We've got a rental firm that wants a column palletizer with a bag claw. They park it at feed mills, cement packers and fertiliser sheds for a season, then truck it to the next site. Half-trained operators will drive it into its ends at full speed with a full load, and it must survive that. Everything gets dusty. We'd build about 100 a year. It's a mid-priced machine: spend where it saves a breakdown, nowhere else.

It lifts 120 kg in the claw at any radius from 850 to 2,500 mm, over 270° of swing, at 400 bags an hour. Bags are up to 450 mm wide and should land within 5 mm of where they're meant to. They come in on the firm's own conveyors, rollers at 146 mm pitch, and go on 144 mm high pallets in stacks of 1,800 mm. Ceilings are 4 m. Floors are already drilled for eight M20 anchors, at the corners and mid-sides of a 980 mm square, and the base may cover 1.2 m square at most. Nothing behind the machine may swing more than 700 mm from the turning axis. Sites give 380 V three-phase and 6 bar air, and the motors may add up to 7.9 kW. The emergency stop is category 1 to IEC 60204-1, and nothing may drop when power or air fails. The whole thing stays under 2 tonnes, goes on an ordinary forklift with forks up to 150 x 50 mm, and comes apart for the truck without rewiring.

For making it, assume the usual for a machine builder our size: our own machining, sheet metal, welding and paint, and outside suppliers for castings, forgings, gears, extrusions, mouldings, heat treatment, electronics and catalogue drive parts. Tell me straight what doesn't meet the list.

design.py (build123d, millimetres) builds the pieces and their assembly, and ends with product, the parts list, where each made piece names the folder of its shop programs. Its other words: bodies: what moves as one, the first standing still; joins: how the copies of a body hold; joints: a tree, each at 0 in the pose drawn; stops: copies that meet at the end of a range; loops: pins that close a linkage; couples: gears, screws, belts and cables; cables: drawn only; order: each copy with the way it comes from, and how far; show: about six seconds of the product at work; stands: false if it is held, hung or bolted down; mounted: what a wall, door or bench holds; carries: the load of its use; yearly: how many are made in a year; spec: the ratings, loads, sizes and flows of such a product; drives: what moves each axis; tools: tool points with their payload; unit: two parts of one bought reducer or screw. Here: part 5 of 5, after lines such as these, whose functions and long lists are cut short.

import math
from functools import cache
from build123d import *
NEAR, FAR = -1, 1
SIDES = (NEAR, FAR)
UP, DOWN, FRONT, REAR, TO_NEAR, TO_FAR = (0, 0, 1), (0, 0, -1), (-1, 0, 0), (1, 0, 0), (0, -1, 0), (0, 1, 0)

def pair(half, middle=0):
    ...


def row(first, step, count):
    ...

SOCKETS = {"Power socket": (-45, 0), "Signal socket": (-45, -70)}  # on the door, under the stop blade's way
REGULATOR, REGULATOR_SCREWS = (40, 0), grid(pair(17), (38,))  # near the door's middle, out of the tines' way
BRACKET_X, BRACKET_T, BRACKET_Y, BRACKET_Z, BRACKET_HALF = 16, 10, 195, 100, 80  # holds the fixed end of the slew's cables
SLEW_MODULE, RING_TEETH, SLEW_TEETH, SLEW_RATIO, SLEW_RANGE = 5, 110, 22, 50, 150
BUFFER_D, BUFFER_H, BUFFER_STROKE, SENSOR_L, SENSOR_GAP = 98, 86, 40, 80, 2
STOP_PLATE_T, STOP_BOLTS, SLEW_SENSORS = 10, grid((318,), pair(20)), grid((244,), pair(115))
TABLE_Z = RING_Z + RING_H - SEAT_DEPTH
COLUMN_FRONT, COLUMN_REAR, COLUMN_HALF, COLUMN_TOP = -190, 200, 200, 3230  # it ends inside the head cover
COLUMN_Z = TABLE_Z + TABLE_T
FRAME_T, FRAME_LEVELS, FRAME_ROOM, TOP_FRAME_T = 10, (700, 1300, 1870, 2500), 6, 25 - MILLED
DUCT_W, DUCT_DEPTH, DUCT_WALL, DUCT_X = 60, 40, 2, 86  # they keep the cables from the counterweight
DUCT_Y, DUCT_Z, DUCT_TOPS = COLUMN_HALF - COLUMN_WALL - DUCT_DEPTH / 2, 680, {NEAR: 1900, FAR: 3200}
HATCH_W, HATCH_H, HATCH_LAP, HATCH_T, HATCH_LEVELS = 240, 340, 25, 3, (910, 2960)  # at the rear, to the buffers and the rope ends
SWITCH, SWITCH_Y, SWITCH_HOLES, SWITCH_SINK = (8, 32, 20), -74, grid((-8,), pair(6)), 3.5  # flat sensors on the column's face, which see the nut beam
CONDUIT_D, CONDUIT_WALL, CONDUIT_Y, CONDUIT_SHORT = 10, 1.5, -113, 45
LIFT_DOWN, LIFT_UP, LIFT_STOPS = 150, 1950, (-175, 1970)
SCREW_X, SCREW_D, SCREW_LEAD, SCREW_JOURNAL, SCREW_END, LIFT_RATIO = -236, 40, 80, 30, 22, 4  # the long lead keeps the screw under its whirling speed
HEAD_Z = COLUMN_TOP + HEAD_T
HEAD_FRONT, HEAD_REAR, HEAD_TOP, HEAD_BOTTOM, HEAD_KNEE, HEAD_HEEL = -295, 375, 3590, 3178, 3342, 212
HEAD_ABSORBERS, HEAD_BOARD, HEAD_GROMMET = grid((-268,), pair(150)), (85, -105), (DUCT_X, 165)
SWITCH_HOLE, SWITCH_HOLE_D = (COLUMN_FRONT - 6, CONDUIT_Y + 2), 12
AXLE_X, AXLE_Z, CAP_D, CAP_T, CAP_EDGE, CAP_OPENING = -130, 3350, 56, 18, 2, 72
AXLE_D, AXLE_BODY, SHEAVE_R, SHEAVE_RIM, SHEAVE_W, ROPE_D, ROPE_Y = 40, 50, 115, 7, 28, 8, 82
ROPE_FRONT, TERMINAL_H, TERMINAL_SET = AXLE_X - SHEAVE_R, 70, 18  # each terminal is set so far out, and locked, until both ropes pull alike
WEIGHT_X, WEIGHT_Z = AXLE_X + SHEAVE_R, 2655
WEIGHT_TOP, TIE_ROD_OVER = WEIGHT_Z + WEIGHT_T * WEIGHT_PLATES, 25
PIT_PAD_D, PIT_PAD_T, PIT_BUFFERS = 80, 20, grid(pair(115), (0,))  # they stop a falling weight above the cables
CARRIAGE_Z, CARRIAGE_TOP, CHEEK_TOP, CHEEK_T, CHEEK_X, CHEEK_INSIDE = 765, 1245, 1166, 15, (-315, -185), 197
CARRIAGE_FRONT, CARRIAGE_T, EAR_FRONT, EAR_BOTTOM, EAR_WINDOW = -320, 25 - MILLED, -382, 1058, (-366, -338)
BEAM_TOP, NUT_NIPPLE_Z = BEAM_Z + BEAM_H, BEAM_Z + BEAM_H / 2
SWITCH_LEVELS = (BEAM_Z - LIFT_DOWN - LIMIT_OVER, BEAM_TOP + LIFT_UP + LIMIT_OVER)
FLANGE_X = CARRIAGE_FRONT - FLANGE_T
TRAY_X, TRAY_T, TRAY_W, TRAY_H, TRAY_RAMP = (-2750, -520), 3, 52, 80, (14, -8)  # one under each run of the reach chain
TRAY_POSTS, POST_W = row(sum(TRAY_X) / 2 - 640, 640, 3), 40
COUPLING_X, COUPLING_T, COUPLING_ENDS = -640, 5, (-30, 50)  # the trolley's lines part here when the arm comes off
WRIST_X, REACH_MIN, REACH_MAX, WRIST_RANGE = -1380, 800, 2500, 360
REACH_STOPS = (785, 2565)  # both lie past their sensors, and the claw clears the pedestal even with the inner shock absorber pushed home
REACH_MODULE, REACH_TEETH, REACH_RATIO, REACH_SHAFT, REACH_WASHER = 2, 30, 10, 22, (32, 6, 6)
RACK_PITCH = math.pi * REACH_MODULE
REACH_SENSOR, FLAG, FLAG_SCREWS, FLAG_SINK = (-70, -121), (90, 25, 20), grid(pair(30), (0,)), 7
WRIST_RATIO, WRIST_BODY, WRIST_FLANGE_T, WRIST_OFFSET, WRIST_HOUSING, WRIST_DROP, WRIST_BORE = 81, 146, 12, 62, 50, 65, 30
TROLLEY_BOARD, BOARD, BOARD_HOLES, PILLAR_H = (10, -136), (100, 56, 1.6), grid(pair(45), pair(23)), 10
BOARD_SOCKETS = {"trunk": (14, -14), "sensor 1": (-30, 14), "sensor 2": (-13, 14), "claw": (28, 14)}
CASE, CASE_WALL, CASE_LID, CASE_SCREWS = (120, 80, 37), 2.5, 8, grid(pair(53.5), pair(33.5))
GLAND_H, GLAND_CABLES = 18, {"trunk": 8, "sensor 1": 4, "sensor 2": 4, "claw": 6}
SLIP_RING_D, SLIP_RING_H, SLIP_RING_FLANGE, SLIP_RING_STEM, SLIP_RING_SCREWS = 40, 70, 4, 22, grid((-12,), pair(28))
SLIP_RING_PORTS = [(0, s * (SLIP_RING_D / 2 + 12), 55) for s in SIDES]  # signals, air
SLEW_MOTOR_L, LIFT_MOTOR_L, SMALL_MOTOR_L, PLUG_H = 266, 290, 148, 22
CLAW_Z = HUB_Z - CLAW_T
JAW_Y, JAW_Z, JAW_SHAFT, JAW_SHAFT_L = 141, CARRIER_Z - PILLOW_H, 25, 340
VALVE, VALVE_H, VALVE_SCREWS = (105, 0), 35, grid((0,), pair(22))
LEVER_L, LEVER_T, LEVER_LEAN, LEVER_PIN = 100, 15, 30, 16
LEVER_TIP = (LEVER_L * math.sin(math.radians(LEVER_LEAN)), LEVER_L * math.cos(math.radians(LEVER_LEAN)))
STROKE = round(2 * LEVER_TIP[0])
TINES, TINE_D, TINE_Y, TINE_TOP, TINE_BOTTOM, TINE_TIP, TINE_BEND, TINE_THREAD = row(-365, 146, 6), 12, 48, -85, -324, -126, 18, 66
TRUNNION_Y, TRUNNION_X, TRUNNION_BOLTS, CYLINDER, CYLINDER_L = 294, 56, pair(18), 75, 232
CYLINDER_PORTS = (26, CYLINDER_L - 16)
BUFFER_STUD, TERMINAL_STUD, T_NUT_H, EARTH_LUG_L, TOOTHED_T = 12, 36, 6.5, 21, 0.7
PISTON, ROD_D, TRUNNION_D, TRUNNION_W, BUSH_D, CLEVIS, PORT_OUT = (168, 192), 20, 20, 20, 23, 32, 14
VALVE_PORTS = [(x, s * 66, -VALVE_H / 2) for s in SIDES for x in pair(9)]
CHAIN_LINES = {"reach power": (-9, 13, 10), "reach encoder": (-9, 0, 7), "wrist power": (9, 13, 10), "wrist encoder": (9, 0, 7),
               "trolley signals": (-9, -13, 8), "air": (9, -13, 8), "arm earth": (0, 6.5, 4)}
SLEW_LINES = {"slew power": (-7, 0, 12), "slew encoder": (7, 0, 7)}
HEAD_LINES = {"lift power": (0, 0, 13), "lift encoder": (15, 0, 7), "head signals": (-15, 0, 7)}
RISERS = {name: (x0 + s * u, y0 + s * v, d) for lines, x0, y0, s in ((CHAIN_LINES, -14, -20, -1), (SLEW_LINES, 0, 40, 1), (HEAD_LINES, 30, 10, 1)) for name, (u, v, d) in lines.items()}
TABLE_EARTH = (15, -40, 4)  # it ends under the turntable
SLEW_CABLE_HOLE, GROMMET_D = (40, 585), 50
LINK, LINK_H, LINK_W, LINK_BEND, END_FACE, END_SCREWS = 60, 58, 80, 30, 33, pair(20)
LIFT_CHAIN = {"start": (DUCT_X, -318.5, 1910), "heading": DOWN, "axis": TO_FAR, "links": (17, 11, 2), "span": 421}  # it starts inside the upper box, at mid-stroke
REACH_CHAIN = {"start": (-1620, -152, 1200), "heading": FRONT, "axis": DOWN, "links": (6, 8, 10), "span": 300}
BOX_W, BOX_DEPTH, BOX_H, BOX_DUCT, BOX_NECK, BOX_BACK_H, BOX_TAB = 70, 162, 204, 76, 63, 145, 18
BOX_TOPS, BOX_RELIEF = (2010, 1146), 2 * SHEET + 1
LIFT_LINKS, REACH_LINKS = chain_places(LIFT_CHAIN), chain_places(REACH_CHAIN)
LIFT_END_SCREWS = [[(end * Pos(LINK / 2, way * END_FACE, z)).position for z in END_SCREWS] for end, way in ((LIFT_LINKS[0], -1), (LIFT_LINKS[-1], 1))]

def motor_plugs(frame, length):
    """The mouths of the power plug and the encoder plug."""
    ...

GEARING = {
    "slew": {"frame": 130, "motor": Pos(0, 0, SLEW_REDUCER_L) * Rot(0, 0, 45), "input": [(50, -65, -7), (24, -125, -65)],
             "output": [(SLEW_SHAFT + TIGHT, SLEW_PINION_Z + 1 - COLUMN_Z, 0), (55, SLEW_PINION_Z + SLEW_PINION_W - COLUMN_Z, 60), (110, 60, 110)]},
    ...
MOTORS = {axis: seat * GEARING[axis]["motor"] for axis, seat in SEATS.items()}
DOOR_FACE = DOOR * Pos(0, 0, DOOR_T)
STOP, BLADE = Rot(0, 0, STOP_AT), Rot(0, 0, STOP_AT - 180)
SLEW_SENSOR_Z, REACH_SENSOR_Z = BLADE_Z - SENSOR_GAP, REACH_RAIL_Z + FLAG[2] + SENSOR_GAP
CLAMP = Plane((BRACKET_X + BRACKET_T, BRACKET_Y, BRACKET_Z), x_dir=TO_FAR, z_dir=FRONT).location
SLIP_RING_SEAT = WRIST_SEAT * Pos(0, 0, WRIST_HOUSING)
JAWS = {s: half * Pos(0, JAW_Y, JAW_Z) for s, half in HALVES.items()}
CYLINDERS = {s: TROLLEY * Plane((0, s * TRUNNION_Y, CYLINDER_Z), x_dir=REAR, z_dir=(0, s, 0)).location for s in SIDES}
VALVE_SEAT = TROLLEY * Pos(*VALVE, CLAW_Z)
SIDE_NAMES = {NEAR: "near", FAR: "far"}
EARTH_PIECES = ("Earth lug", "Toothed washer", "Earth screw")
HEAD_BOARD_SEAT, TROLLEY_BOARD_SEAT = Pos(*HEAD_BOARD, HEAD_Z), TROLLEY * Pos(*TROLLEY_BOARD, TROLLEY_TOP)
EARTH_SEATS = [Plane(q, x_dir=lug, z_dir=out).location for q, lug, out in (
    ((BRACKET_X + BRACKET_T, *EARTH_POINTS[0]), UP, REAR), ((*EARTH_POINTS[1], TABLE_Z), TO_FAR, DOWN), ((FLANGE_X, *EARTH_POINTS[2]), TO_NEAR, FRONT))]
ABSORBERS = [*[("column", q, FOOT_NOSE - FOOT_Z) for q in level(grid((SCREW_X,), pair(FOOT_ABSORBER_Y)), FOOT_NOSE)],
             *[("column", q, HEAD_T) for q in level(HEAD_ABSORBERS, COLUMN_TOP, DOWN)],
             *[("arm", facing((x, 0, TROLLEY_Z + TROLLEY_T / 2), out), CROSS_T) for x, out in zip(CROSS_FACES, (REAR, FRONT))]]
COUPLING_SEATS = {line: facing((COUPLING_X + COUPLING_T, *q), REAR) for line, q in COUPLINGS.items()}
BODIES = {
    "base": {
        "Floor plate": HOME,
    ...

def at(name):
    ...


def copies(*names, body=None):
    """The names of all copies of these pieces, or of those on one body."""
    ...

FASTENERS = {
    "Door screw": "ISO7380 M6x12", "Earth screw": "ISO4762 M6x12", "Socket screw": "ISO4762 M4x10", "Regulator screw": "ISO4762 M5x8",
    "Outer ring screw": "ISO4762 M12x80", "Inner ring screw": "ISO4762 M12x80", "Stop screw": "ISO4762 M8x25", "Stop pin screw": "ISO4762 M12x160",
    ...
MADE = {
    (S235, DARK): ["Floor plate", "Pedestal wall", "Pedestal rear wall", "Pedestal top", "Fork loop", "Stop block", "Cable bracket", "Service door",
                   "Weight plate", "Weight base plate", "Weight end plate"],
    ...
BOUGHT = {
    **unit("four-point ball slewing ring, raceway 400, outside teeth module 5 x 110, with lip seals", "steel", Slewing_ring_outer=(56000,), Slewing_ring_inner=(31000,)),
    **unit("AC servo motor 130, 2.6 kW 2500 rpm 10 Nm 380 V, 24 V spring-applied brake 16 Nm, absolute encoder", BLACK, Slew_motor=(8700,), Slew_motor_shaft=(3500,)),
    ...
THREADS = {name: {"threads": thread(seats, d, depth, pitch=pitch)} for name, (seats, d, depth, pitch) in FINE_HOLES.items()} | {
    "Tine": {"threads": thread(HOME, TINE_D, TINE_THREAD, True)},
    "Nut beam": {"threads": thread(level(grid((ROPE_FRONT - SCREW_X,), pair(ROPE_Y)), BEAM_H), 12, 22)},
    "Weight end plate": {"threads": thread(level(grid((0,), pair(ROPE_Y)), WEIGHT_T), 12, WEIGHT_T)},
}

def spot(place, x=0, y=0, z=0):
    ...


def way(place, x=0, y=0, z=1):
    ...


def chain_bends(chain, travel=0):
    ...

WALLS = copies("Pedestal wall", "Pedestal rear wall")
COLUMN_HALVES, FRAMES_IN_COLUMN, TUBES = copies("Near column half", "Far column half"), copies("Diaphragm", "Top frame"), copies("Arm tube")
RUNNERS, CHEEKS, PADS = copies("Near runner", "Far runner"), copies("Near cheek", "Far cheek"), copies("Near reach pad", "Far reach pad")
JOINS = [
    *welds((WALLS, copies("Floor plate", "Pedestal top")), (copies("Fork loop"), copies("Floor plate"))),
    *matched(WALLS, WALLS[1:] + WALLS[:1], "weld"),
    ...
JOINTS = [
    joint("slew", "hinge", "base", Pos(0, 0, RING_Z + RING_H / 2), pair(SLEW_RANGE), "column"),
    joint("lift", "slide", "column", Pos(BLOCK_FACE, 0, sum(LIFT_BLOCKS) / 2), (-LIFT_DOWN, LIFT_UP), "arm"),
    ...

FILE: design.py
# Supply, from the cabinet through the two sockets on the service door:
#   380 V three-phase, through an isolator, a 20 A breaker and two contactors to four servo drives with safe torque off
#     slew drive 7 A, 20 A peak: 4 x 1.5 mm2 to the slew motor;  lift drive 9 A, 23 A peak: 4 x 2.5 mm2 to the lift motor
#     reach and wrist drives 3 A, 9 A peak each: 4 x 0.75 mm2 through both chains
#   stop button, gate switch and light curtain, through a two-channel relay with a delay: a stop of category 1
#     the drives brake every axis at peak torque (the slew in 17 degrees and 0.6 s); after 0.7 s the brakes close, and torque and contactors drop
#     if the mains fail, the four spring brakes close at once and each drive shorts its motor through a resistor; a limit sensor stops its axis as the button does
#   24 V, 1 A from each drive's brake relay to its motor's brake, on a pair in that motor's power cable
#   5 V, 0.2 A from each drive to its motor's encoder, in the four encoder cables
#   24 V, 1 A from the controller's supply to each junction board, in the two signal cables, which bring the inputs back:
#     head board: the lift's lower and upper sensor;  trolley board: the reach sensor, and through the slip ring two reed switches and two valve coils
#   earth, 4 mm2: from the power socket to the pedestal, and past the balls of ring and rails to the turntable and the arm; the motors' earth cores serve the trolley
#   the slew sensors and the air pressure switch go straight to the signal socket;  air, 6 bar: 8 mm hose through the slip ring to the valve
# The power socket carries 12 phases and 8 brake leads, the signal socket 45 leads and screens. Six couplings in the arm part the trolley's lines.
# The cables are made for chains, and for 180 degrees of twist a metre. The motors' and boards' plugs aren't drawn
POWER, ENCODER, EARTH, SIGNAL, AIR = "#26262a plastic", "#55585b plastic", "#6fb32c plastic", "black rubber", "#2c3644 plastic"
POWER_IN, SIGNALS_IN, AIR_IN = (Vector(spot(DOOR_FACE, *q, depth)) for q, depth in zip((*SOCKETS.values(), REGULATOR), (-20, -20, -22)))


def cable(d, finish, *runs):
    """Each run is a body and its points, as (place, direction)."""
    return {"d": d, "finish": finish, "through": [[body, list(q), list(heading)] for body, *points in runs for q, heading in points]}


def bundle_place(point, heading, turn):
    """Across the bundle, with x toward that bearing."""
    along, out = Vector(heading).normalized(), Vector(REAR).rotate(Axis.Z, turn)
    return Plane(point, x_dir=out - along * out.dot(along), z_dir=along).location


# From the door the bundle goes through the bracket's grommet. From there 1.1 m of it lie loose, once round the pedestal and up, and take the slew.
BUNDLE = {
    "base": [bundle_place((180, 55, 150), (-0.3, 1, -0.3), 17), bundle_place((125, 160, 108), (-1, 0.8, -0.2), 52), CLAMP * Pos(0, 0, -10), CLAMP * Pos(0, 0, 25),
             bundle_place((-135, 135, BRACKET_Z), (-1, -1, 0), 135), bundle_place((-190, 0, BRACKET_Z), TO_NEAR, 180), bundle_place((-130, -130, BRACKET_Z), (1, -1, 0), 225),
             bundle_place((0, -170, 120), (1, 0.2, 0.3), 280), bundle_place((85, -90, 205), (0.1, 1, 1), 325), bundle_place((40, -15, 330), (-0.45, 0.35, 1), 350)],
    "column": [Pos(0, 0, TABLE_Z - 55)],
}


def slack_loop(source, x, y):
    start = ("base", (source + Vector(0, 0.7 * x, -0.3 * y), FRONT))
    return start, *[(body, *[(spot(q, x, y), way(q)) for q in places]) for body, places in BUNDLE.items()]


def riser(line, finish, source, *runs):
    """Up through the slewing ring and the turntable's grommet."""
    x, y, d = RISERS[line]
    return cable(d, finish, *slack_loop(source, x, y), ("column", ((x, y, COLUMN_Z + 3), UP)), *runs)


def plug(axis, length, k):
    return spot(MOTORS[axis], *motor_plugs(GEARING[axis]["frame"], length)[k]), way(MOTORS[axis], -1, 0, 0)


def slew_cable(line, finish, source, k):
    x, z, (mouth, heading) = SLEW_CABLE_HOLE[0] + SLEW_LINES[line][0], SLEW_CABLE_HOLE[1], plug("slew", SLEW_MOTOR_L, k)
    x_out, y_out = 112 - 6 * k, mouth[1] + 52 + 14 * k
    return riser(line, finish, source, ("column", ((x - 20, 82, z), (0.5, 1, 0)),
                 *[((x, y, z), TO_FAR) for y in (135, COLUMN_HALF + 8)], ((x + 40, 268, z + 50), (0.8, 0.8, 1)),
                 ((x_out, y_out, mouth[2] - 160), (0, 0.3, 1)), ((x_out - 2, y_out, mouth[2] - 45), (-0.1, -0.1, 1)), (mouth, heading)))


def head_cable(line, finish, source, *end):
    """Across the turntable, lower than the counterweight's buffers, and up the far duct."""
    u, (x, y), z = HEAD_LINES[line][0], HEAD_GROMMET, SLEW_CABLE_HOLE[1]
    return riser(line, finish, source, ("column", ((42 + u, 55, z), (0.4, 1, 0)), ((x - 6 + u, y - 48, z), (0.3, 1, 0)),
                                        *[((x + u, y, up), UP) for up in (z + 50, *FRAME_LEVELS[1:], COLUMN_TOP - 10, HEAD_Z + 10)], *end))


def in_chain(name, places, parent, moving, r, a):
    bodies = [parent, *[f"{name} link {k}" for k in range(1, len(places) - 1)], moving]
    return [(body, (spot(q, LINK / 2, r, a), way(q, 1, 0, 0))) for body, q in zip(bodies, places)]


def on_trolley(*points):
    return [((WRIST_X + x, y, z), heading) for (x, y, z), heading in points]


def arm_cable(line, finish, source, *end):
    """Up the near duct, through the hanging chain and into the arm."""
    r, a, _ = CHAIN_LINES[line]
    x, y, low, out, into = DUCT_X - r, -DUCT_Y - 0.9 * a, 586 - 0.85 * a, BOX_TOPS[0] - 27 - 0.8 * a, BOX_TOPS[1] - BOX_DUCT / 2 - a
    bend = out - LIFT_END_SCREWS[0][0].Z  # a quarter circle down to the chain's strain relief
    return riser(line, finish, source,
                 ("column", ((16 - r, -56 - 0.6 * a, low), (0.9, -1, 0)), ((x - 10, -124, low), (0.5, -1, 0)), *[((x, y, z), UP) for z in (DUCT_Z - 45, FRAME_LEVELS[1], out - 40)],
                  ((x, y - 40, out), TO_NEAR), ((x, LIFT_CHAIN["start"][1] + a + bend, out), TO_NEAR)),
                 *in_chain("lift", LIFT_LINKS, "column", "arm", r, a), ("arm", *[((sum(EAR_WINDOW) / 2 + 0.7 * r, y_in, into), TO_FAR) for y_in in (-262, -CHEEK_INSIDE)], *end))


def trolley_cables(line, finish, source, *end):
    """One to its coupling in the arm, and one from there through the reach chain."""
    (r, a, d), seat = CHAIN_LINES[line], COUPLING_SEATS[line]
    front, rear = (spot(seat, 0, 0, z) for z in COUPLING_ENDS)
    to_coupling = ((FLANGE_X - 62, rear[1] / 2 - 72, 1140 - a), (-1, 0.25, 0.8)), ((TRAY_X[1] + 25, *rear[1:]), FRONT), (rear, FRONT)
    in_tray = ("arm", (front, FRONT), ((TRAY_POSTS[-1], REACH_CHAIN["start"][1] + r, REACH_CHAIN["start"][2] - a), FRONT))
    return arm_cable(line, finish, source, *to_coupling), cable(d, finish, in_tray, *in_chain("reach", REACH_LINKS, "arm", "trolley", r, a), ("trolley", *end))


def lift_sensor_lead(k):
    """The lower one runs up the conduit; both pass through the head plate and under the sheaves' axle."""
    x, y, z = SWITCH_HOLE[0] + 1, SWITCH_HOLE[1] + (5 * k - 2.5), SWITCH_LEVELS[k]
    rise = [((x, CONDUIT_Y, up), UP) for up in (z + 25, SWITCH_LEVELS[1])] if k == 0 else [((x, y, z + 20), UP)]
    return cable(4, SIGNAL, ("column", ((x + 1, SWITCH_Y - SWITCH[1] / 2, z), TO_NEAR), *rise, ((x, y, HEAD_Z), UP), ((x + 35, y - 4, HEAD_Z + 35), REAR), ((-70, y - 4, HEAD_Z + 35), REAR),
                             ((25, y, HEAD_Z + 88 + 8 * k), REAR), *terminal(HEAD_BOARD_SEAT, f"sensor {k + 1}")))


def slew_sensor_lead(k):
    """Along the near wall, under the stop blade's way."""
    tail, z = spot(STOP, *SLEW_SENSORS[k], SLEW_SENSOR_Z - SENSOR_L), 170 + 6 * k
    to_wall = [((-235, -140, z), (0.4, -1, 0)), ((-120, -272, z), (1, -0.3, 0))] if k == 0 else []
    return cable(4, SIGNAL, ("base", (tail, DOWN), *to_wall, ((-45, -278, z), REAR), ((160, -278, z), REAR), ((255, -120, z - 25), TO_FAR), (SIGNALS_IN + Vector(0, -34, 6 * k - 6), REAR)))


def terminal(seat, socket):
    """Down through the lid's gland to the board's plug."""
    return [(spot(seat, *BOARD_SOCKETS[socket], z), DOWN) for z in (CASE[2] + CASE_LID + GLAND_H, CASE_WALL + PILLAR_H + BOARD[2] + 12)]


def below_slip_ring(y):
    return on_trolley(((0, y, SLIP_RING_SEAT.position.Z - SLIP_RING_STEM), DOWN), ((0, y, CLAW_Z), DOWN))


def jaw_hose(side, k):
    start, z = Vector(spot(VALVE_SEAT, *VALVE_PORTS[(side > 0) * 2 + k])), (CYLINDER_PORTS[0] + 12, CYLINDER_PORTS[1])[k]
    return cable(6, AIR, ("claw", (start, (0, side, 0)), ((start.X, side * (TRUNNION_Y - 50), start.Z), (0, side, 0))),
                 (f"{SIDE_NAMES[side]} cylinder", (spot(CYLINDERS[side], VALVE[0] - 9 + 9 * k, 0, z - 45), (0, side, 0)), (spot(CYLINDERS[side], CYLINDER / 2 + PORT_OUT, 0, z), FRONT)))


def earth_lug(k):
    return spot(EARTH_SEATS[k], EARTH_LUG_L, 0, 2.75), way(EARTH_SEATS[k], -1, 0, 0)


def rope(y):
    over = [((AXLE_X - SHEAVE_R * math.cos(a), y, AXLE_Z + SHEAVE_R * math.sin(a)), (math.sin(a), 0, math.cos(a))) for a in row(0, math.pi / 6, 7)]
    return cable(ROPE_D, "steel", ("arm", ((ROPE_FRONT, y, BEAM_TOP + TERMINAL_SET + TERMINAL_H), UP)), ("column", *over),
                 ("counterweight", ((WEIGHT_X, y, WEIGHT_TOP + TERMINAL_SET + TERMINAL_H), DOWN)))


SIGNALS_TO_CLAW, AIR_TO_CLAW = ((spot(SLIP_RING_SEAT, *q), (0, -s, 0)) for q, s in zip(SLIP_RING_PORTS, SIDES))
CABLES = [
    *[rope(y) for y in pair(ROPE_Y)],
    slew_cable("slew power", POWER, POWER_IN, 0),
    slew_cable("slew encoder", ENCODER, SIGNALS_IN, 1),
    head_cable("lift power", POWER, POWER_IN, plug("lift", LIFT_MOTOR_L, 0)),
    head_cable("lift encoder", ENCODER, SIGNALS_IN, plug("lift", LIFT_MOTOR_L, 1)),
    head_cable("head signals", SIGNAL, SIGNALS_IN, ((72, 100, HEAD_Z + 70), TO_NEAR), ((95, -65, HEAD_Z + 112), TO_NEAR), *terminal(HEAD_BOARD_SEAT, "trunk")),
    *trolley_cables("reach power", POWER, POWER_IN, *on_trolley(((175, 157, 1187), REAR), ((255, 70, 1178), (0, -1, -0.3)), ((258, -70, 1108), (0, -1, -0.4))), plug("reach", SMALL_MOTOR_L, 0)),
    *trolley_cables("reach encoder", ENCODER, SIGNALS_IN, *on_trolley(((180, 157, 1200), REAR), ((268, 70, 1190), (0, -1, -0.3)), ((270, -100, 1104), (0, -1, -0.4))), plug("reach", SMALL_MOTOR_L, 1)),
    *trolley_cables("wrist power", POWER, POWER_IN, *on_trolley(((125, 139, 1187), REAR), ((195, 70, 1187), TO_NEAR)), plug("wrist", SMALL_MOTOR_L, 0)),
    *trolley_cables("wrist encoder", ENCODER, SIGNALS_IN, *on_trolley(((125, 139, 1200), REAR), ((195, 70, 1212), (0, -1, 0.2))), plug("wrist", SMALL_MOTOR_L, 1)),
    *trolley_cables("trolley signals", SIGNAL, SIGNALS_IN, *on_trolley(((145, 157, 1213), REAR), ((222, 60, 1213), TO_NEAR), ((160, -55, 1180), (-1, -0.4, -0.4)), ((85, -90, 1140), (-1, -0.7, -0.3)),
                                                                      ((43, -131, 1134), (-1, -1, 0))), *terminal(TROLLEY_BOARD_SEAT, "trunk")),
    *trolley_cables("air", AIR, AIR_IN, *on_trolley(((90, 139, 1213), REAR), ((124, 105, 1213), TO_NEAR), ((90, 71, 1208), (-1, 0, -0.3)), ((25, 85, 1168), (-1, 0, -0.7))), AIR_TO_CLAW),
    cable(8, AIR, ("claw", *below_slip_ring(6), *on_trolley(((26, 6, CLAW_Z + 10 - VALVE_H), REAR)), (spot(VALVE_SEAT, -30, 0, 10 - VALVE_H), REAR))),
    cable(6, SIGNAL, ("trolley", *[(q, UP) for q, _ in terminal(TROLLEY_BOARD_SEAT, "claw")[::-1]], *on_trolley(((24, -85, 1145), (-0.5, 1, 0.2))), SIGNALS_TO_CLAW)),
    cable(6, SIGNAL, ("claw", *below_slip_ring(-6), *on_trolley(((55, -16, CLAW_Z - 72), REAR)), (spot(VALVE_SEAT, 0, -8, -VALVE_H), UP))),
    cable(4, SIGNAL, ("trolley", *on_trolley(((*REACH_SENSOR, REACH_SENSOR_Z + SENSOR_L), UP), ((-45, -122, 1132), REAR)), *terminal(TROLLEY_BOARD_SEAT, "sensor 1"))),
    *[lead(k) for lead in (lift_sensor_lead, slew_sensor_lead) for k in (0, 1)],
    cable(4, SIGNAL, ("base", (AIR_IN + Vector(0, 0, -6), FRONT), ((262, 16, 180), (0, -1, -0.7)), (SIGNALS_IN + Vector(0, 36, 10), REAR))),
    cable(4, EARTH, ("base", (POWER_IN + Vector(0, 34, 12), FRONT), ((245, 120, 240), (-0.3, 1, 0)), ((85, 262, 230), (-1, 0.3, -0.2)), earth_lug(0))),
    cable(TABLE_EARTH[2], EARTH, *slack_loop(POWER_IN, *TABLE_EARTH[:2]), ("column", earth_lug(1))),
    arm_cable("arm earth", EARTH, POWER_IN, earth_lug(2)),
    *[jaw_hose(s, k) for s in SIDES for k in (0, 1)],
    *[cable(3, SIGNAL, ("claw", (spot(VALVE_SEAT, 0, s * 56, -8), (0, s, 0)), (spot(VALVE_SEAT, 0, s * (TRUNNION_Y - 50), -8), (0, s, 0))),
            (f"{side} cylinder", (spot(CYLINDERS[s], CYLINDER / 2 + 30, 18, 90), (0, s, 0)), (spot(CYLINDERS[s], CYLINDER / 2 + 2, 18, PISTON[0] - 5), (0, s, 0)))) for s, side in SIDE_NAMES.items()],
]

def put(what, source=None, travel=150):
    """One step: the copies named, or all copies of the piece named."""
    return {"put": copies(what) if isinstance(what, str) else what, **({"from": list(source), "travel": travel} if source else {})}


def one_by_one(names, source, travel=150):
    return [put([name], source, travel) for name in names]


def along_axis(name, body=None, travel=150, only=slice(None), sign=1):
    """Fasteners and the like, each along its own z; those that point the same way go in one step."""
    steps, wanted = {}, copies(name, body=body)[only]
    for copy, place in zip(copies(name), at(name)):
        if copy in wanted:
            steps.setdefault(tuple(round(sign * v, 6) + 0.0 for v in way(place)), []).append(copy)
    return [put(names, source, travel) for source, names in steps.items()]


def group(name, steps, source, travel):
    return [{"group": name, "steps": steps}, put([f"@{name}"], source, travel)]


def motor_steps(axis):
    name = f"{axis.title()} motor"
    return [put(copies(name, f"{name} shaft"), way(MOTORS[axis]), 300), *along_axis(f"{name} screw", travel=320)]


def reducer(name):
    return copies(name, f"{name} input", f"{name} output")


def sensor_steps(body):
    return along_axis("Sensor", body) + along_axis("Sensor nut", body)


def absorber_steps(*numbers):
    """Each is screwed in from behind, and locked there."""
    return [put(names, way(ABSORBERS[k - 1][1], 0, 0, -1), travel) for k in numbers for names, travel in (([f"Shock absorber-{k}", f"Absorber rod-{k}"], 130), ([f"Absorber nut-{k}"], 110))]


def earth_steps(body, travel):
    return [step for name in EARTH_PIECES for step in along_axis(name, body, travel)]


def terminal_steps(body, *moves):
    """With the rope over its sheave: the swivel lets each stud be screwed in, and set."""
    pairs = zip(copies("Rope terminal", body=body), copies("Terminal nut", body=body))
    return [step for end, nut in pairs for step in ({"group": end.lower(), "steps": [put([end]), put([nut], DOWN, 50)]}, led([f"@{end.lower()}"], *moves))]


def led(names, *moves):
    """One step of several straight moves, from its place outward."""
    return {"put": names, "path": [list(move) for move in moves]}


def through_floor(names, first, place=STOP):
    return led(names, first, way(place, -150, 0, 0), (0, 0, -450))


def board_steps(body):
    return [step for name in ("Board case", "Board pillar", "Junction board", "Board screw", "Case lid", "Lid screw") for step in along_axis(name, body)]


def cover(name, sides, axis, source, travel):
    return group(name.lower(), [put(name), *[put([copy], [s * v for v in axis]) for copy, s in zip(sides, SIDES)]], source, travel)


def chain_steps(name, places):
    # The chain comes snapped together, and is curled into place between its ends
    links = [copies("Chain link", body=f"{name} link {k}")[0] for k in range(1, len(places) - 1)]
    return [{"put": links[k::2], "in_place": "threaded"} for k in (0, 1)]


def box_steps(body, end):
    return [*group(f"{body} chain box", [put(copies("Chain box back", body=body)), put(copies("Chain box front", body=body), FRONT),
                                         put(copies(end, body=body), DOWN, BOX_H), *along_axis("Chain screw", body)], TO_NEAR, 200), *along_axis("Box screw", body, 200)]


def jaw_steps(s):
    side, k, out = SIDE_NAMES[s], (s + 1) // 2, (0, s, 0)
    mine, half = lambda *names, part="jaw": copies(*names, body=f"{side} {part}"), lambda name: slice(k * len(at(name)) // 2, (k + 1) * len(at(name)) // 2)
    ends, these = [way(JAWS[s], x, 0, 0) for x in SIDES], lambda name: copies(name)[half(name)]
    jaw_itself = [put(mine("Jaw shaft")), put(mine("Jaw lever"), REAR, 200), *[put([arm], end, 100) for arm, end in zip(mine("Jaw arm"), ends)], put(mine("Jaw bar"), (0, -s, 0), 100),
                  put(mine("Tine guide", "Inner tine nut"), out, 60), put(mine("Tine"), DOWN, 180), put(mine("Upper tine nut"), UP, 60),
                  *[put([block, ring], end, 60) for block, ring, end in zip(these("Pillow block"), mine("Pillow ring"), ends)], *along_axis("Set screw", f"{side} jaw", 60)]
    cylinder = [put(mine("Cylinder", part="cylinder") + mine("Piston rod", part="rod")),
                *[step for q, bush, end in zip(these("Trunnion support"), these("Trunnion bush"), ends) for step in group(q.lower(), [put([q]), put([bush], end, 30)], end, 40)]]
    return [*group(f"{side} half", [put([f"Jaw carrier-{k + 1}"]), *group(f"{side} jaw", jaw_itself, DOWN, 200),
                                    *[{"put": these(name)[2 * n:2 * n + 2], "path": [[0, 0, -45], [300 * v for v in end]]} for name in ("Pillow washer", "Pillow screw") for n, end in enumerate(ends)],
                                    *group(f"{side} cylinder", cylinder, UP, 100), *along_axis("Trunnion screw", only=half("Trunnion screw"), travel=50),
                                    put(mine("Clevis pin", part="rod"), REAR, 60), put(mine("Clevis clip", part="rod"), UP, 40)], DOWN, 150),
            *along_axis("Carrier screw", only=half("Carrier screw"), travel=50)]


def bearing(name, k):
    return [f"{name} outer-{k}", f"{name} inner-{k}"]


COLUMN_STEPS = [
    put(COLUMN_HALVES[:1]),
    *group("cage", [put("Weight guide"), *one_by_one(copies("Diaphragm", "Top frame"), UP, 2600), put("Near duct", TO_NEAR, 60), put("Far duct", TO_FAR, 60)], TO_FAR, 250),
    put(COLUMN_HALVES[1:], TO_FAR, 250), put(copies("Lift rail pad", "Foot pad"), FRONT), put("Sensor conduit", FRONT), *[put([lug], (0, s, 0)) for lug, s in zip(copies("Lifting lug"), SIDES)],
    *group("table", [put("Turntable"), put("Buffer pad", UP)], DOWN, 150),
]
# Bridges and cheeks are welded from both sides while the carriage is still open; the wings, welded apart, then go in between.
CARRIAGE_STEPS = [
    put("Carriage plate"),
    *[step for k, s in enumerate(SIDES) for step in group(f"{SIDE_NAMES[s]} cheek", [put([CHEEKS[k]]), put([f"Carriage bridge-{k + 1}"], (0, -s, 0))], (0, s, 0), 200)],
    *[step for k, s in enumerate(SIDES) for step in group(f"{SIDE_NAMES[s]} wing", [put([RUNNERS[k]]), *one_by_one([f"Carriage {part}-{k + 1}" for part in ("web", "rib")], REAR)], UP, 500)],
    put("Felt strip", UP, 450), *group("nut beam", [put("Nut beam"), put("Beam dowel", FRONT, 30)], REAR, 150), *along_axis("Nut beam screw"), *along_axis("Grease nipple", "arm", only=slice(4, 5)),
]
WEIGHT_STEPS = [
    put("Weight base plate"), put("Tie rod", UP, 40), *one_by_one(copies("Weight plate", "Weight end plate"), UP, 330), *along_axis("Tie rod nut"), *along_axis("Weight shoe"),
    *along_axis("Shoe sleeve"), *along_axis("Shoe screw"),
]
# Both bearings are pressed on at the bench, with the anvil on the screw's other end; the head is then lowered with the screw hanging in it.
HEAD_STEPS = [
    put("Head plate"), put("Head cheek", UP), *absorber_steps(3, 4), *board_steps("column"), put("Head grommet", UP),
    *group("screw", [put(copies("Ball screw", "Ball nut")), put(bearing("Screw bearing", 1), DOWN, 40)], DOWN, 420),
    put(bearing("Screw bearing", 2), UP, 380), put("Lock nut", UP, 380), put("Lantern", UP, 380), put("Lantern screw", DOWN),
]
SHEAVE_STEPS = [put("Sheave axle"), *[step for k, s in enumerate(SIDES, 1) for step in (
    *group(f"sheave {k}", [put([f"Sheave-{k}"]), put(bearing("Sheave bearing", k), (0, s, 0), 40), put([f"Circlip-{k}"], (0, s, 0), 20)], (0, s, 0), 150), put([f"Axle spacer-{k}"], (0, s, 0)))]]
TROLLEY_STEPS = [
    put("Trolley plate"),
    *group("reach drive", [put(reducer("Reach gearbox")), put("Reach pinion", DOWN), put("Reach washer", DOWN), *along_axis("Reach pinion screw")], UP, 150), *along_axis("Reach gearbox screw"),
    put(reducer("Wrist reducer"), UP), *along_axis("Wrist reducer screw"), *motor_steps("wrist"),
    put(copies("Slip ring", "Slip ring rotor"), UP, 200), put("Slip ring screw", UP, 200), put("Wrist hub", DOWN), *along_axis("Hub screw", travel=220), put("Tool dowel", DOWN),
    put("Chain post", UP), *along_axis("Post screw", travel=220), *sensor_steps("trolley"), *board_steps("trolley"),
]
ARM_STEPS = [
    put("Arm flange"), put("Arm tube", FRONT), put("Cross plate", UP, 250), put(PADS, UP), *[put([q], (0, s, 0)) for q, s in zip(copies("Arm gusset"), SIDES)], put("Tray post", UP), *along_axis("Cover boss"),
    put("Reach rail", UP, 300), put("Reach rail screw", UP, 300), put("Reach block", FRONT, 1800), *along_axis("Grease nipple", "trolley"), *earth_steps("arm", 60),
    put("Rack", UP), put("Rack screw", UP), put("Limit flag", UP), put("Flag screw", UP), *absorber_steps(5, 6),
    *group("trolley", TROLLEY_STEPS, UP, 500), put("Reach block screw", UP, 250), *motor_steps("reach"),
    put("Chain tray", UP), *along_axis("Tray screw", travel=100),
    *group("couplings", [put("Coupling bracket"), put(copies("Power coupling", "Signal coupling", "Air coupling"), REAR, 60)], UP, 100), *along_axis("Coupling screw"),
    put(copies("Chain fixed end", body="arm"), UP), *along_axis("Tray chain screw"),
    put(copies("Chain moving end", body="trolley"), UP), *along_axis("Post chain screw", travel=30), *chain_steps("reach", REACH_LINKS),
]
CLAW_STEPS = [
    put("Claw profile"), put("T-nut", TO_FAR, 900), put("Claw plate", UP), *along_axis("Claw plate screw"), put("Valve", DOWN), *along_axis("Valve screw"), *jaw_steps(NEAR), *jaw_steps(FAR),
]
# The column lies on trestles, and the pedestal is offered to it: the inner ring's screws and the stop go in through the floor plate's opening.
# Later the service door leads to the same screws, and the turntable's two plugs to the outer ones.
ORDER = [
    put("Floor plate"), *one_by_one(WALLS, UP), put(copies("Stop block", "Cable bracket"), UP, 420), put("Pedestal top", UP), put("Fork loop", UP, 450),
    put(copies("Slewing ring outer", "Slewing ring inner"), UP), put("Outer ring screw", UP),
    *group("column", COLUMN_STEPS, UP, 100), put("Inner ring screw", DOWN, 560),
    {"group": "stop blade", "steps": [put("Stop arm"), put("Stop blade", DOWN), put("Stop pin", UP, 40)]}, through_floor(["@stop blade"], (0, 0, -85), BLADE), put("Stop pin screw", DOWN, 560),
    *[through_floor([name], way(q, 0, 0, 15)) for name, q in zip(copies("Buffer", body="base"), at("Buffer"))],
    {"group": "slew sensors", "steps": [put("Sensor plate"), *sensor_steps("base")]}, through_floor(["@slew sensors"], (0, 0, -15)), through_floor(copies("Stop screw"), (0, 0, -30)),
    *[led(copies(name, body="base"), (60, 0, 0), (0, -150, 0), (0, 0, -300)) for name in EARTH_PIECES],
    *earth_steps("column", 540), put("Bracket grommet", REAR, 40), put("Turntable grommet", DOWN, 560), put("Column grommet", TO_FAR, 40), put("Table plug", UP, 40),
    *[led([name], (0, 0, 15), (-x, 0, 0), (0, 0, HATCH_LEVELS[0] - COLUMN_Z - BUFFER_H), (400, 0, 0)) for name, (x, _) in zip(copies("Buffer", body="column"), PIT_BUFFERS)],
    put("Lift rail", FRONT), put("Lift rail screw", FRONT), put("Guard band", UP, 2850), *along_axis("Guard screw"),
    *group("slew drive", [put(reducer("Slew reducer")), put("Slew pinion", DOWN), put("Slew washer", DOWN), *along_axis("Slew pinion screw")], UP, 150), put("Slew reducer screw", UP, 260),
    *group("jack", [put("Jack screw"), put("Jack nut", TO_NEAR, 40)], TO_FAR, 150), *motor_steps("slew"),
    put("Lift block", UP, 2450), *along_axis("Grease nipple", "arm", 60, only=slice(4)),
    put("Lift sensor", FRONT), put("Lift sensor screw", FRONT), put("Foot dowel", FRONT), *group("screw foot", [put("Screw foot"), *absorber_steps(1, 2)], FRONT, 150), put("Foot screw", FRONT),
    *group("carriage", CARRIAGE_STEPS, FRONT, 200), put("Lift block screw", FRONT),
    *group("counterweight", WEIGHT_STEPS, UP, 700),
    put("Head dowel", UP), *group("head", HEAD_STEPS, UP, 2450), put("Head screw", UP, 220), put("Ball nut screw", UP),
    *group("sheaves", SHEAVE_STEPS, UP, 320), *terminal_steps("arm", (0, 0, 100), (-200, 0, 0)), *terminal_steps("counterweight", (0, 0, 40), (400, 0, 0)),
    put(reducer("Lift gearbox"), UP), put("Lift gearbox screw", UP, 180), *motor_steps("lift"),
    led(copies("Front cover"), (0, 0, 470), (-200, 0, 0)), put("Front cover screw", FRONT), put("Hatch", REAR), put("Hatch screw", REAR),
    put("Arm dowel", FRONT), *group("arm", ARM_STEPS, FRONT, 150), put(copies("Arm screw")[:2], FRONT, 2700),
    *[led(copies("Arm screw")[a:b], (-60, 0, 0), (0, 0, 300)) for a, b in ((2, 4), (4, 8), (8, 12))],
    *group("claw", CLAW_STEPS, DOWN, 100), put("Tool screw", DOWN, 500),
    *cover("Arm cover", copies("Near arm side", "Far arm side"), TO_FAR, FRONT, 2750), *along_axis("Arm cover screw"),
    led(copies("Edge strip"), (0, 0, 10), (0, -60, 0)),
    put("Chain guide", TO_NEAR, 200), *along_axis("Chain guide screw", travel=200), *box_steps("column", "Chain fixed end"), *box_steps("arm", "Chain moving end"), *chain_steps("lift", LIFT_LINKS),
    *cover("Head cover", copies("Head cover side"), TO_FAR, UP, 450), *along_axis("Head cover screw"), *along_axis("Axle cap"), *along_axis("Axle screw"),
    *cover("Drive cover", copies("Drive cover side"), REAR, TO_FAR, 450), *along_axis("Drive cover screw"),
    *group("door", [put("Service door"), put(copies(*SOCKETS), REAR), put("Socket screw", REAR), put("Filter-regulator", REAR), put("Regulator screw", REAR)], REAR, 150), put("Door screw", REAR),
]


def pose(slew, lift, reach, wrist):
    """The four axes, with the sheaves and the chains' links where they then lie; the end links find their own place."""
    move = {"slew": slew, "lift": lift, "reach": reach, "wrist": wrist, **{f"{side} sheave": math.degrees(lift / SHEAVE_R) for side in SIDE_NAMES.values()}}
    for name, chain, travel in (("lift", LIFT_CHAIN, lift), ("reach", REACH_CHAIN, -reach)):
        bends = [now - drawn for now, drawn in zip(chain_bends(chain, travel), chain_bends(chain))]
        move |= {f"{name} link {k}": bend for k, bend in enumerate(bends, 1) if 1 < k < len(bends)}
    return move


def path(start, end, seconds):
    """A move that speeds up and slows down, in steps of one link's length."""
    count = round(max(abs(b - a) for a, b in zip(start[1:3], end[1:3])) / LINK)
    time = lambda k: seconds * math.acos(1 - 2 * k / count) / math.pi
    return [{"move": pose(*[a + (b - a) * k / count for a, b in zip(start, end)]), "seconds": time(k) - time(k - 1), "steady": True} for k in range(1, count + 1)]


def jaws(stroke):
    return [{"move": {"near rod": stroke, "far rod": stroke}, "seconds": 0.45}]


PICK, CLEAR_OF_CONVEYOR, OVER_STACK, PLACE = (0, 0, 0, 0), (0, 120, 0, 0), (70, 1200, 540, 90), (70, 1080, 540, 90)
SHOW = (path(PICK, CLEAR_OF_CONVEYOR, 0.35) + path(CLEAR_OF_CONVEYOR, OVER_STACK, 2.15) + path(OVER_STACK, PLACE, 0.35) + jaws(STROKE)
        + path(PLACE, OVER_STACK, 0.35) + path(OVER_STACK, CLEAR_OF_CONVEYOR, 2.15) + path(CLEAR_OF_CONVEYOR, PICK, 0.35) + jaws(0))
BAG, PAYLOAD = (WRIST_X, 0, JAW_Z + TINE_BOTTOM + 80), 120

product = {
    "name": "Column palletizer with bag claw",
    "yearly": 100,
    "pieces": {
        **{name: {"folder": name.lower().replace(" ", "_"), "material": material, "finish": finish, **THREADS.get(name, {})} for (material, finish), names in MADE.items() for name in names},
        **BOUGHT,
        **{name: {"bought": size, **({"finish": "zinc steel"} if size.startswith(("ISO7380", "ISO10642")) else {})} for name, size in FASTENERS.items()},
    },
    "bodies": {body: copies(*pieces, body=body) for body, pieces in BODIES.items()},
    "joins": JOINS,
    "joints": JOINTS,
    "stops": [
        {"joint": "lift", "at": LIFT_STOPS[0], "between": ["Nut beam-1", "Absorber rod-1"]},
        {"joint": "lift", "at": LIFT_STOPS[1], "between": ["Near runner-1", "Absorber rod-3"]},
        {"joint": "reach", "at": REACH_STOPS[1] + WRIST_X, "between": ["Trolley plate-1", "Absorber rod-5"]},
        {"joint": "reach", "at": REACH_STOPS[0] + WRIST_X, "between": ["Trolley plate-1", "Absorber rod-6"]},
    ],
    "loops": [
        *[{"between": [f"{side} jaw", f"{side} rod"], "at": spot(JAWS[s], 0, *LEVER_TIP), "axis": REAR} for s, side in SIDE_NAMES.items()],
        *[{"between": [f"{name} link {len(links) - 2}", body], "at": spot(links[-1]), "axis": way(links[-1])} for name, links, body in (("lift", LIFT_LINKS, "arm"), ("reach", REACH_LINKS, "trolley"))],
    ],
    "couples": [
        {"follows": "slew pinion", "drive": "slew", "ratio": RING_TEETH / SLEW_TEETH, "between": ["Slew pinion-1", "Slewing ring outer-1"]},
        {"follows": "slew rotor", "drive": "slew pinion", "ratio": SLEW_RATIO, "between": ["Slew reducer input-1", "Slew reducer output-1"], "unit": True},
        {"follows": "ball screw", "drive": "lift", "ratio": -360 / SCREW_LEAD, "between": ["Ball screw-1", "Ball nut-1"], "unit": True},
        {"follows": "lift rotor", "drive": "ball screw", "ratio": LIFT_RATIO, "between": ["Lift gearbox input-1", "Lift gearbox output-1"], "unit": True},
        {"follows": "counterweight", "drive": "lift", "ratio": -1, "cable": True},  # by the two ropes, which also turn the sheaves
        {"follows": "reach pinion", "drive": "reach", "ratio": -360 / (REACH_TEETH * RACK_PITCH), "between": ["Reach pinion-1", "Rack-1"]},
        {"follows": "reach rotor", "drive": "reach pinion", "ratio": REACH_RATIO, "between": ["Reach gearbox input-1", "Reach gearbox output-1"], "unit": True},
        {"follows": "wrist rotor", "drive": "wrist", "ratio": WRIST_RATIO, "between": ["Wrist reducer input-1", "Wrist reducer output-1"], "unit": True},
    ],
    "drives": [  # with 120 kg the lift holds 3,500 N, which is 9.7 Nm at the brake; the arm goes down on the screw's foot before that motor comes off
        {"joint": "slew", "by": ["Slew motor-1", "Slew motor shaft-1"], "rated": 2200, "peak": 4200, "speed": 60, "brake": True},
        {"joint": "lift", "by": ["Lift motor-1", "Lift motor shaft-1"], "rated": 4000, "peak": 10000, "speed": 800, "brake": True},
        {"joint": "reach", "by": ["Reach motor-1", "Reach motor shaft-1"], "rated": 700, "peak": 2100, "speed": 940, "brake": True},
        {"joint": "wrist", "by": ["Wrist motor-1", "Wrist motor shaft-1"], "rated": 150, "peak": 420, "speed": 180, "brake": True},
        *[{"joint": f"{side} rod", "by": [f"Cylinder-{k}", f"Piston rod-{k}"], "rated": 1680, "peak": 1870, "speed": 250} for k, side in enumerate(SIDE_NAMES.values(), 1)],
    ],
    "tools": [{"on": "Claw plate-1", "at": BAG, "payload_kg": PAYLOAD}],
    "cables": CABLES,
    "order": ORDER,
    "show": SHOW,
    "carries": [{"on": copies("Tine"), "newtons": 10 * PAYLOAD}],
    "stands": False,
    "mounted": ["Floor plate-1"],  # by eight M20 anchors, which belong to the floor
    "spec": {
        "grams": 1500000,
        "size": [None, None, HEAD_TOP],
        "volts": 380,
        "watts": 7900,
        "work": [{"drive": "near rod", "by": "fluid", "out": "near jaw", "travel": 2 * LEVER_LEAN, "newtons": 5 * PAYLOAD * -TINE_TIP, "rated": 1680}],  # half the load on the tines' tips
    },
}
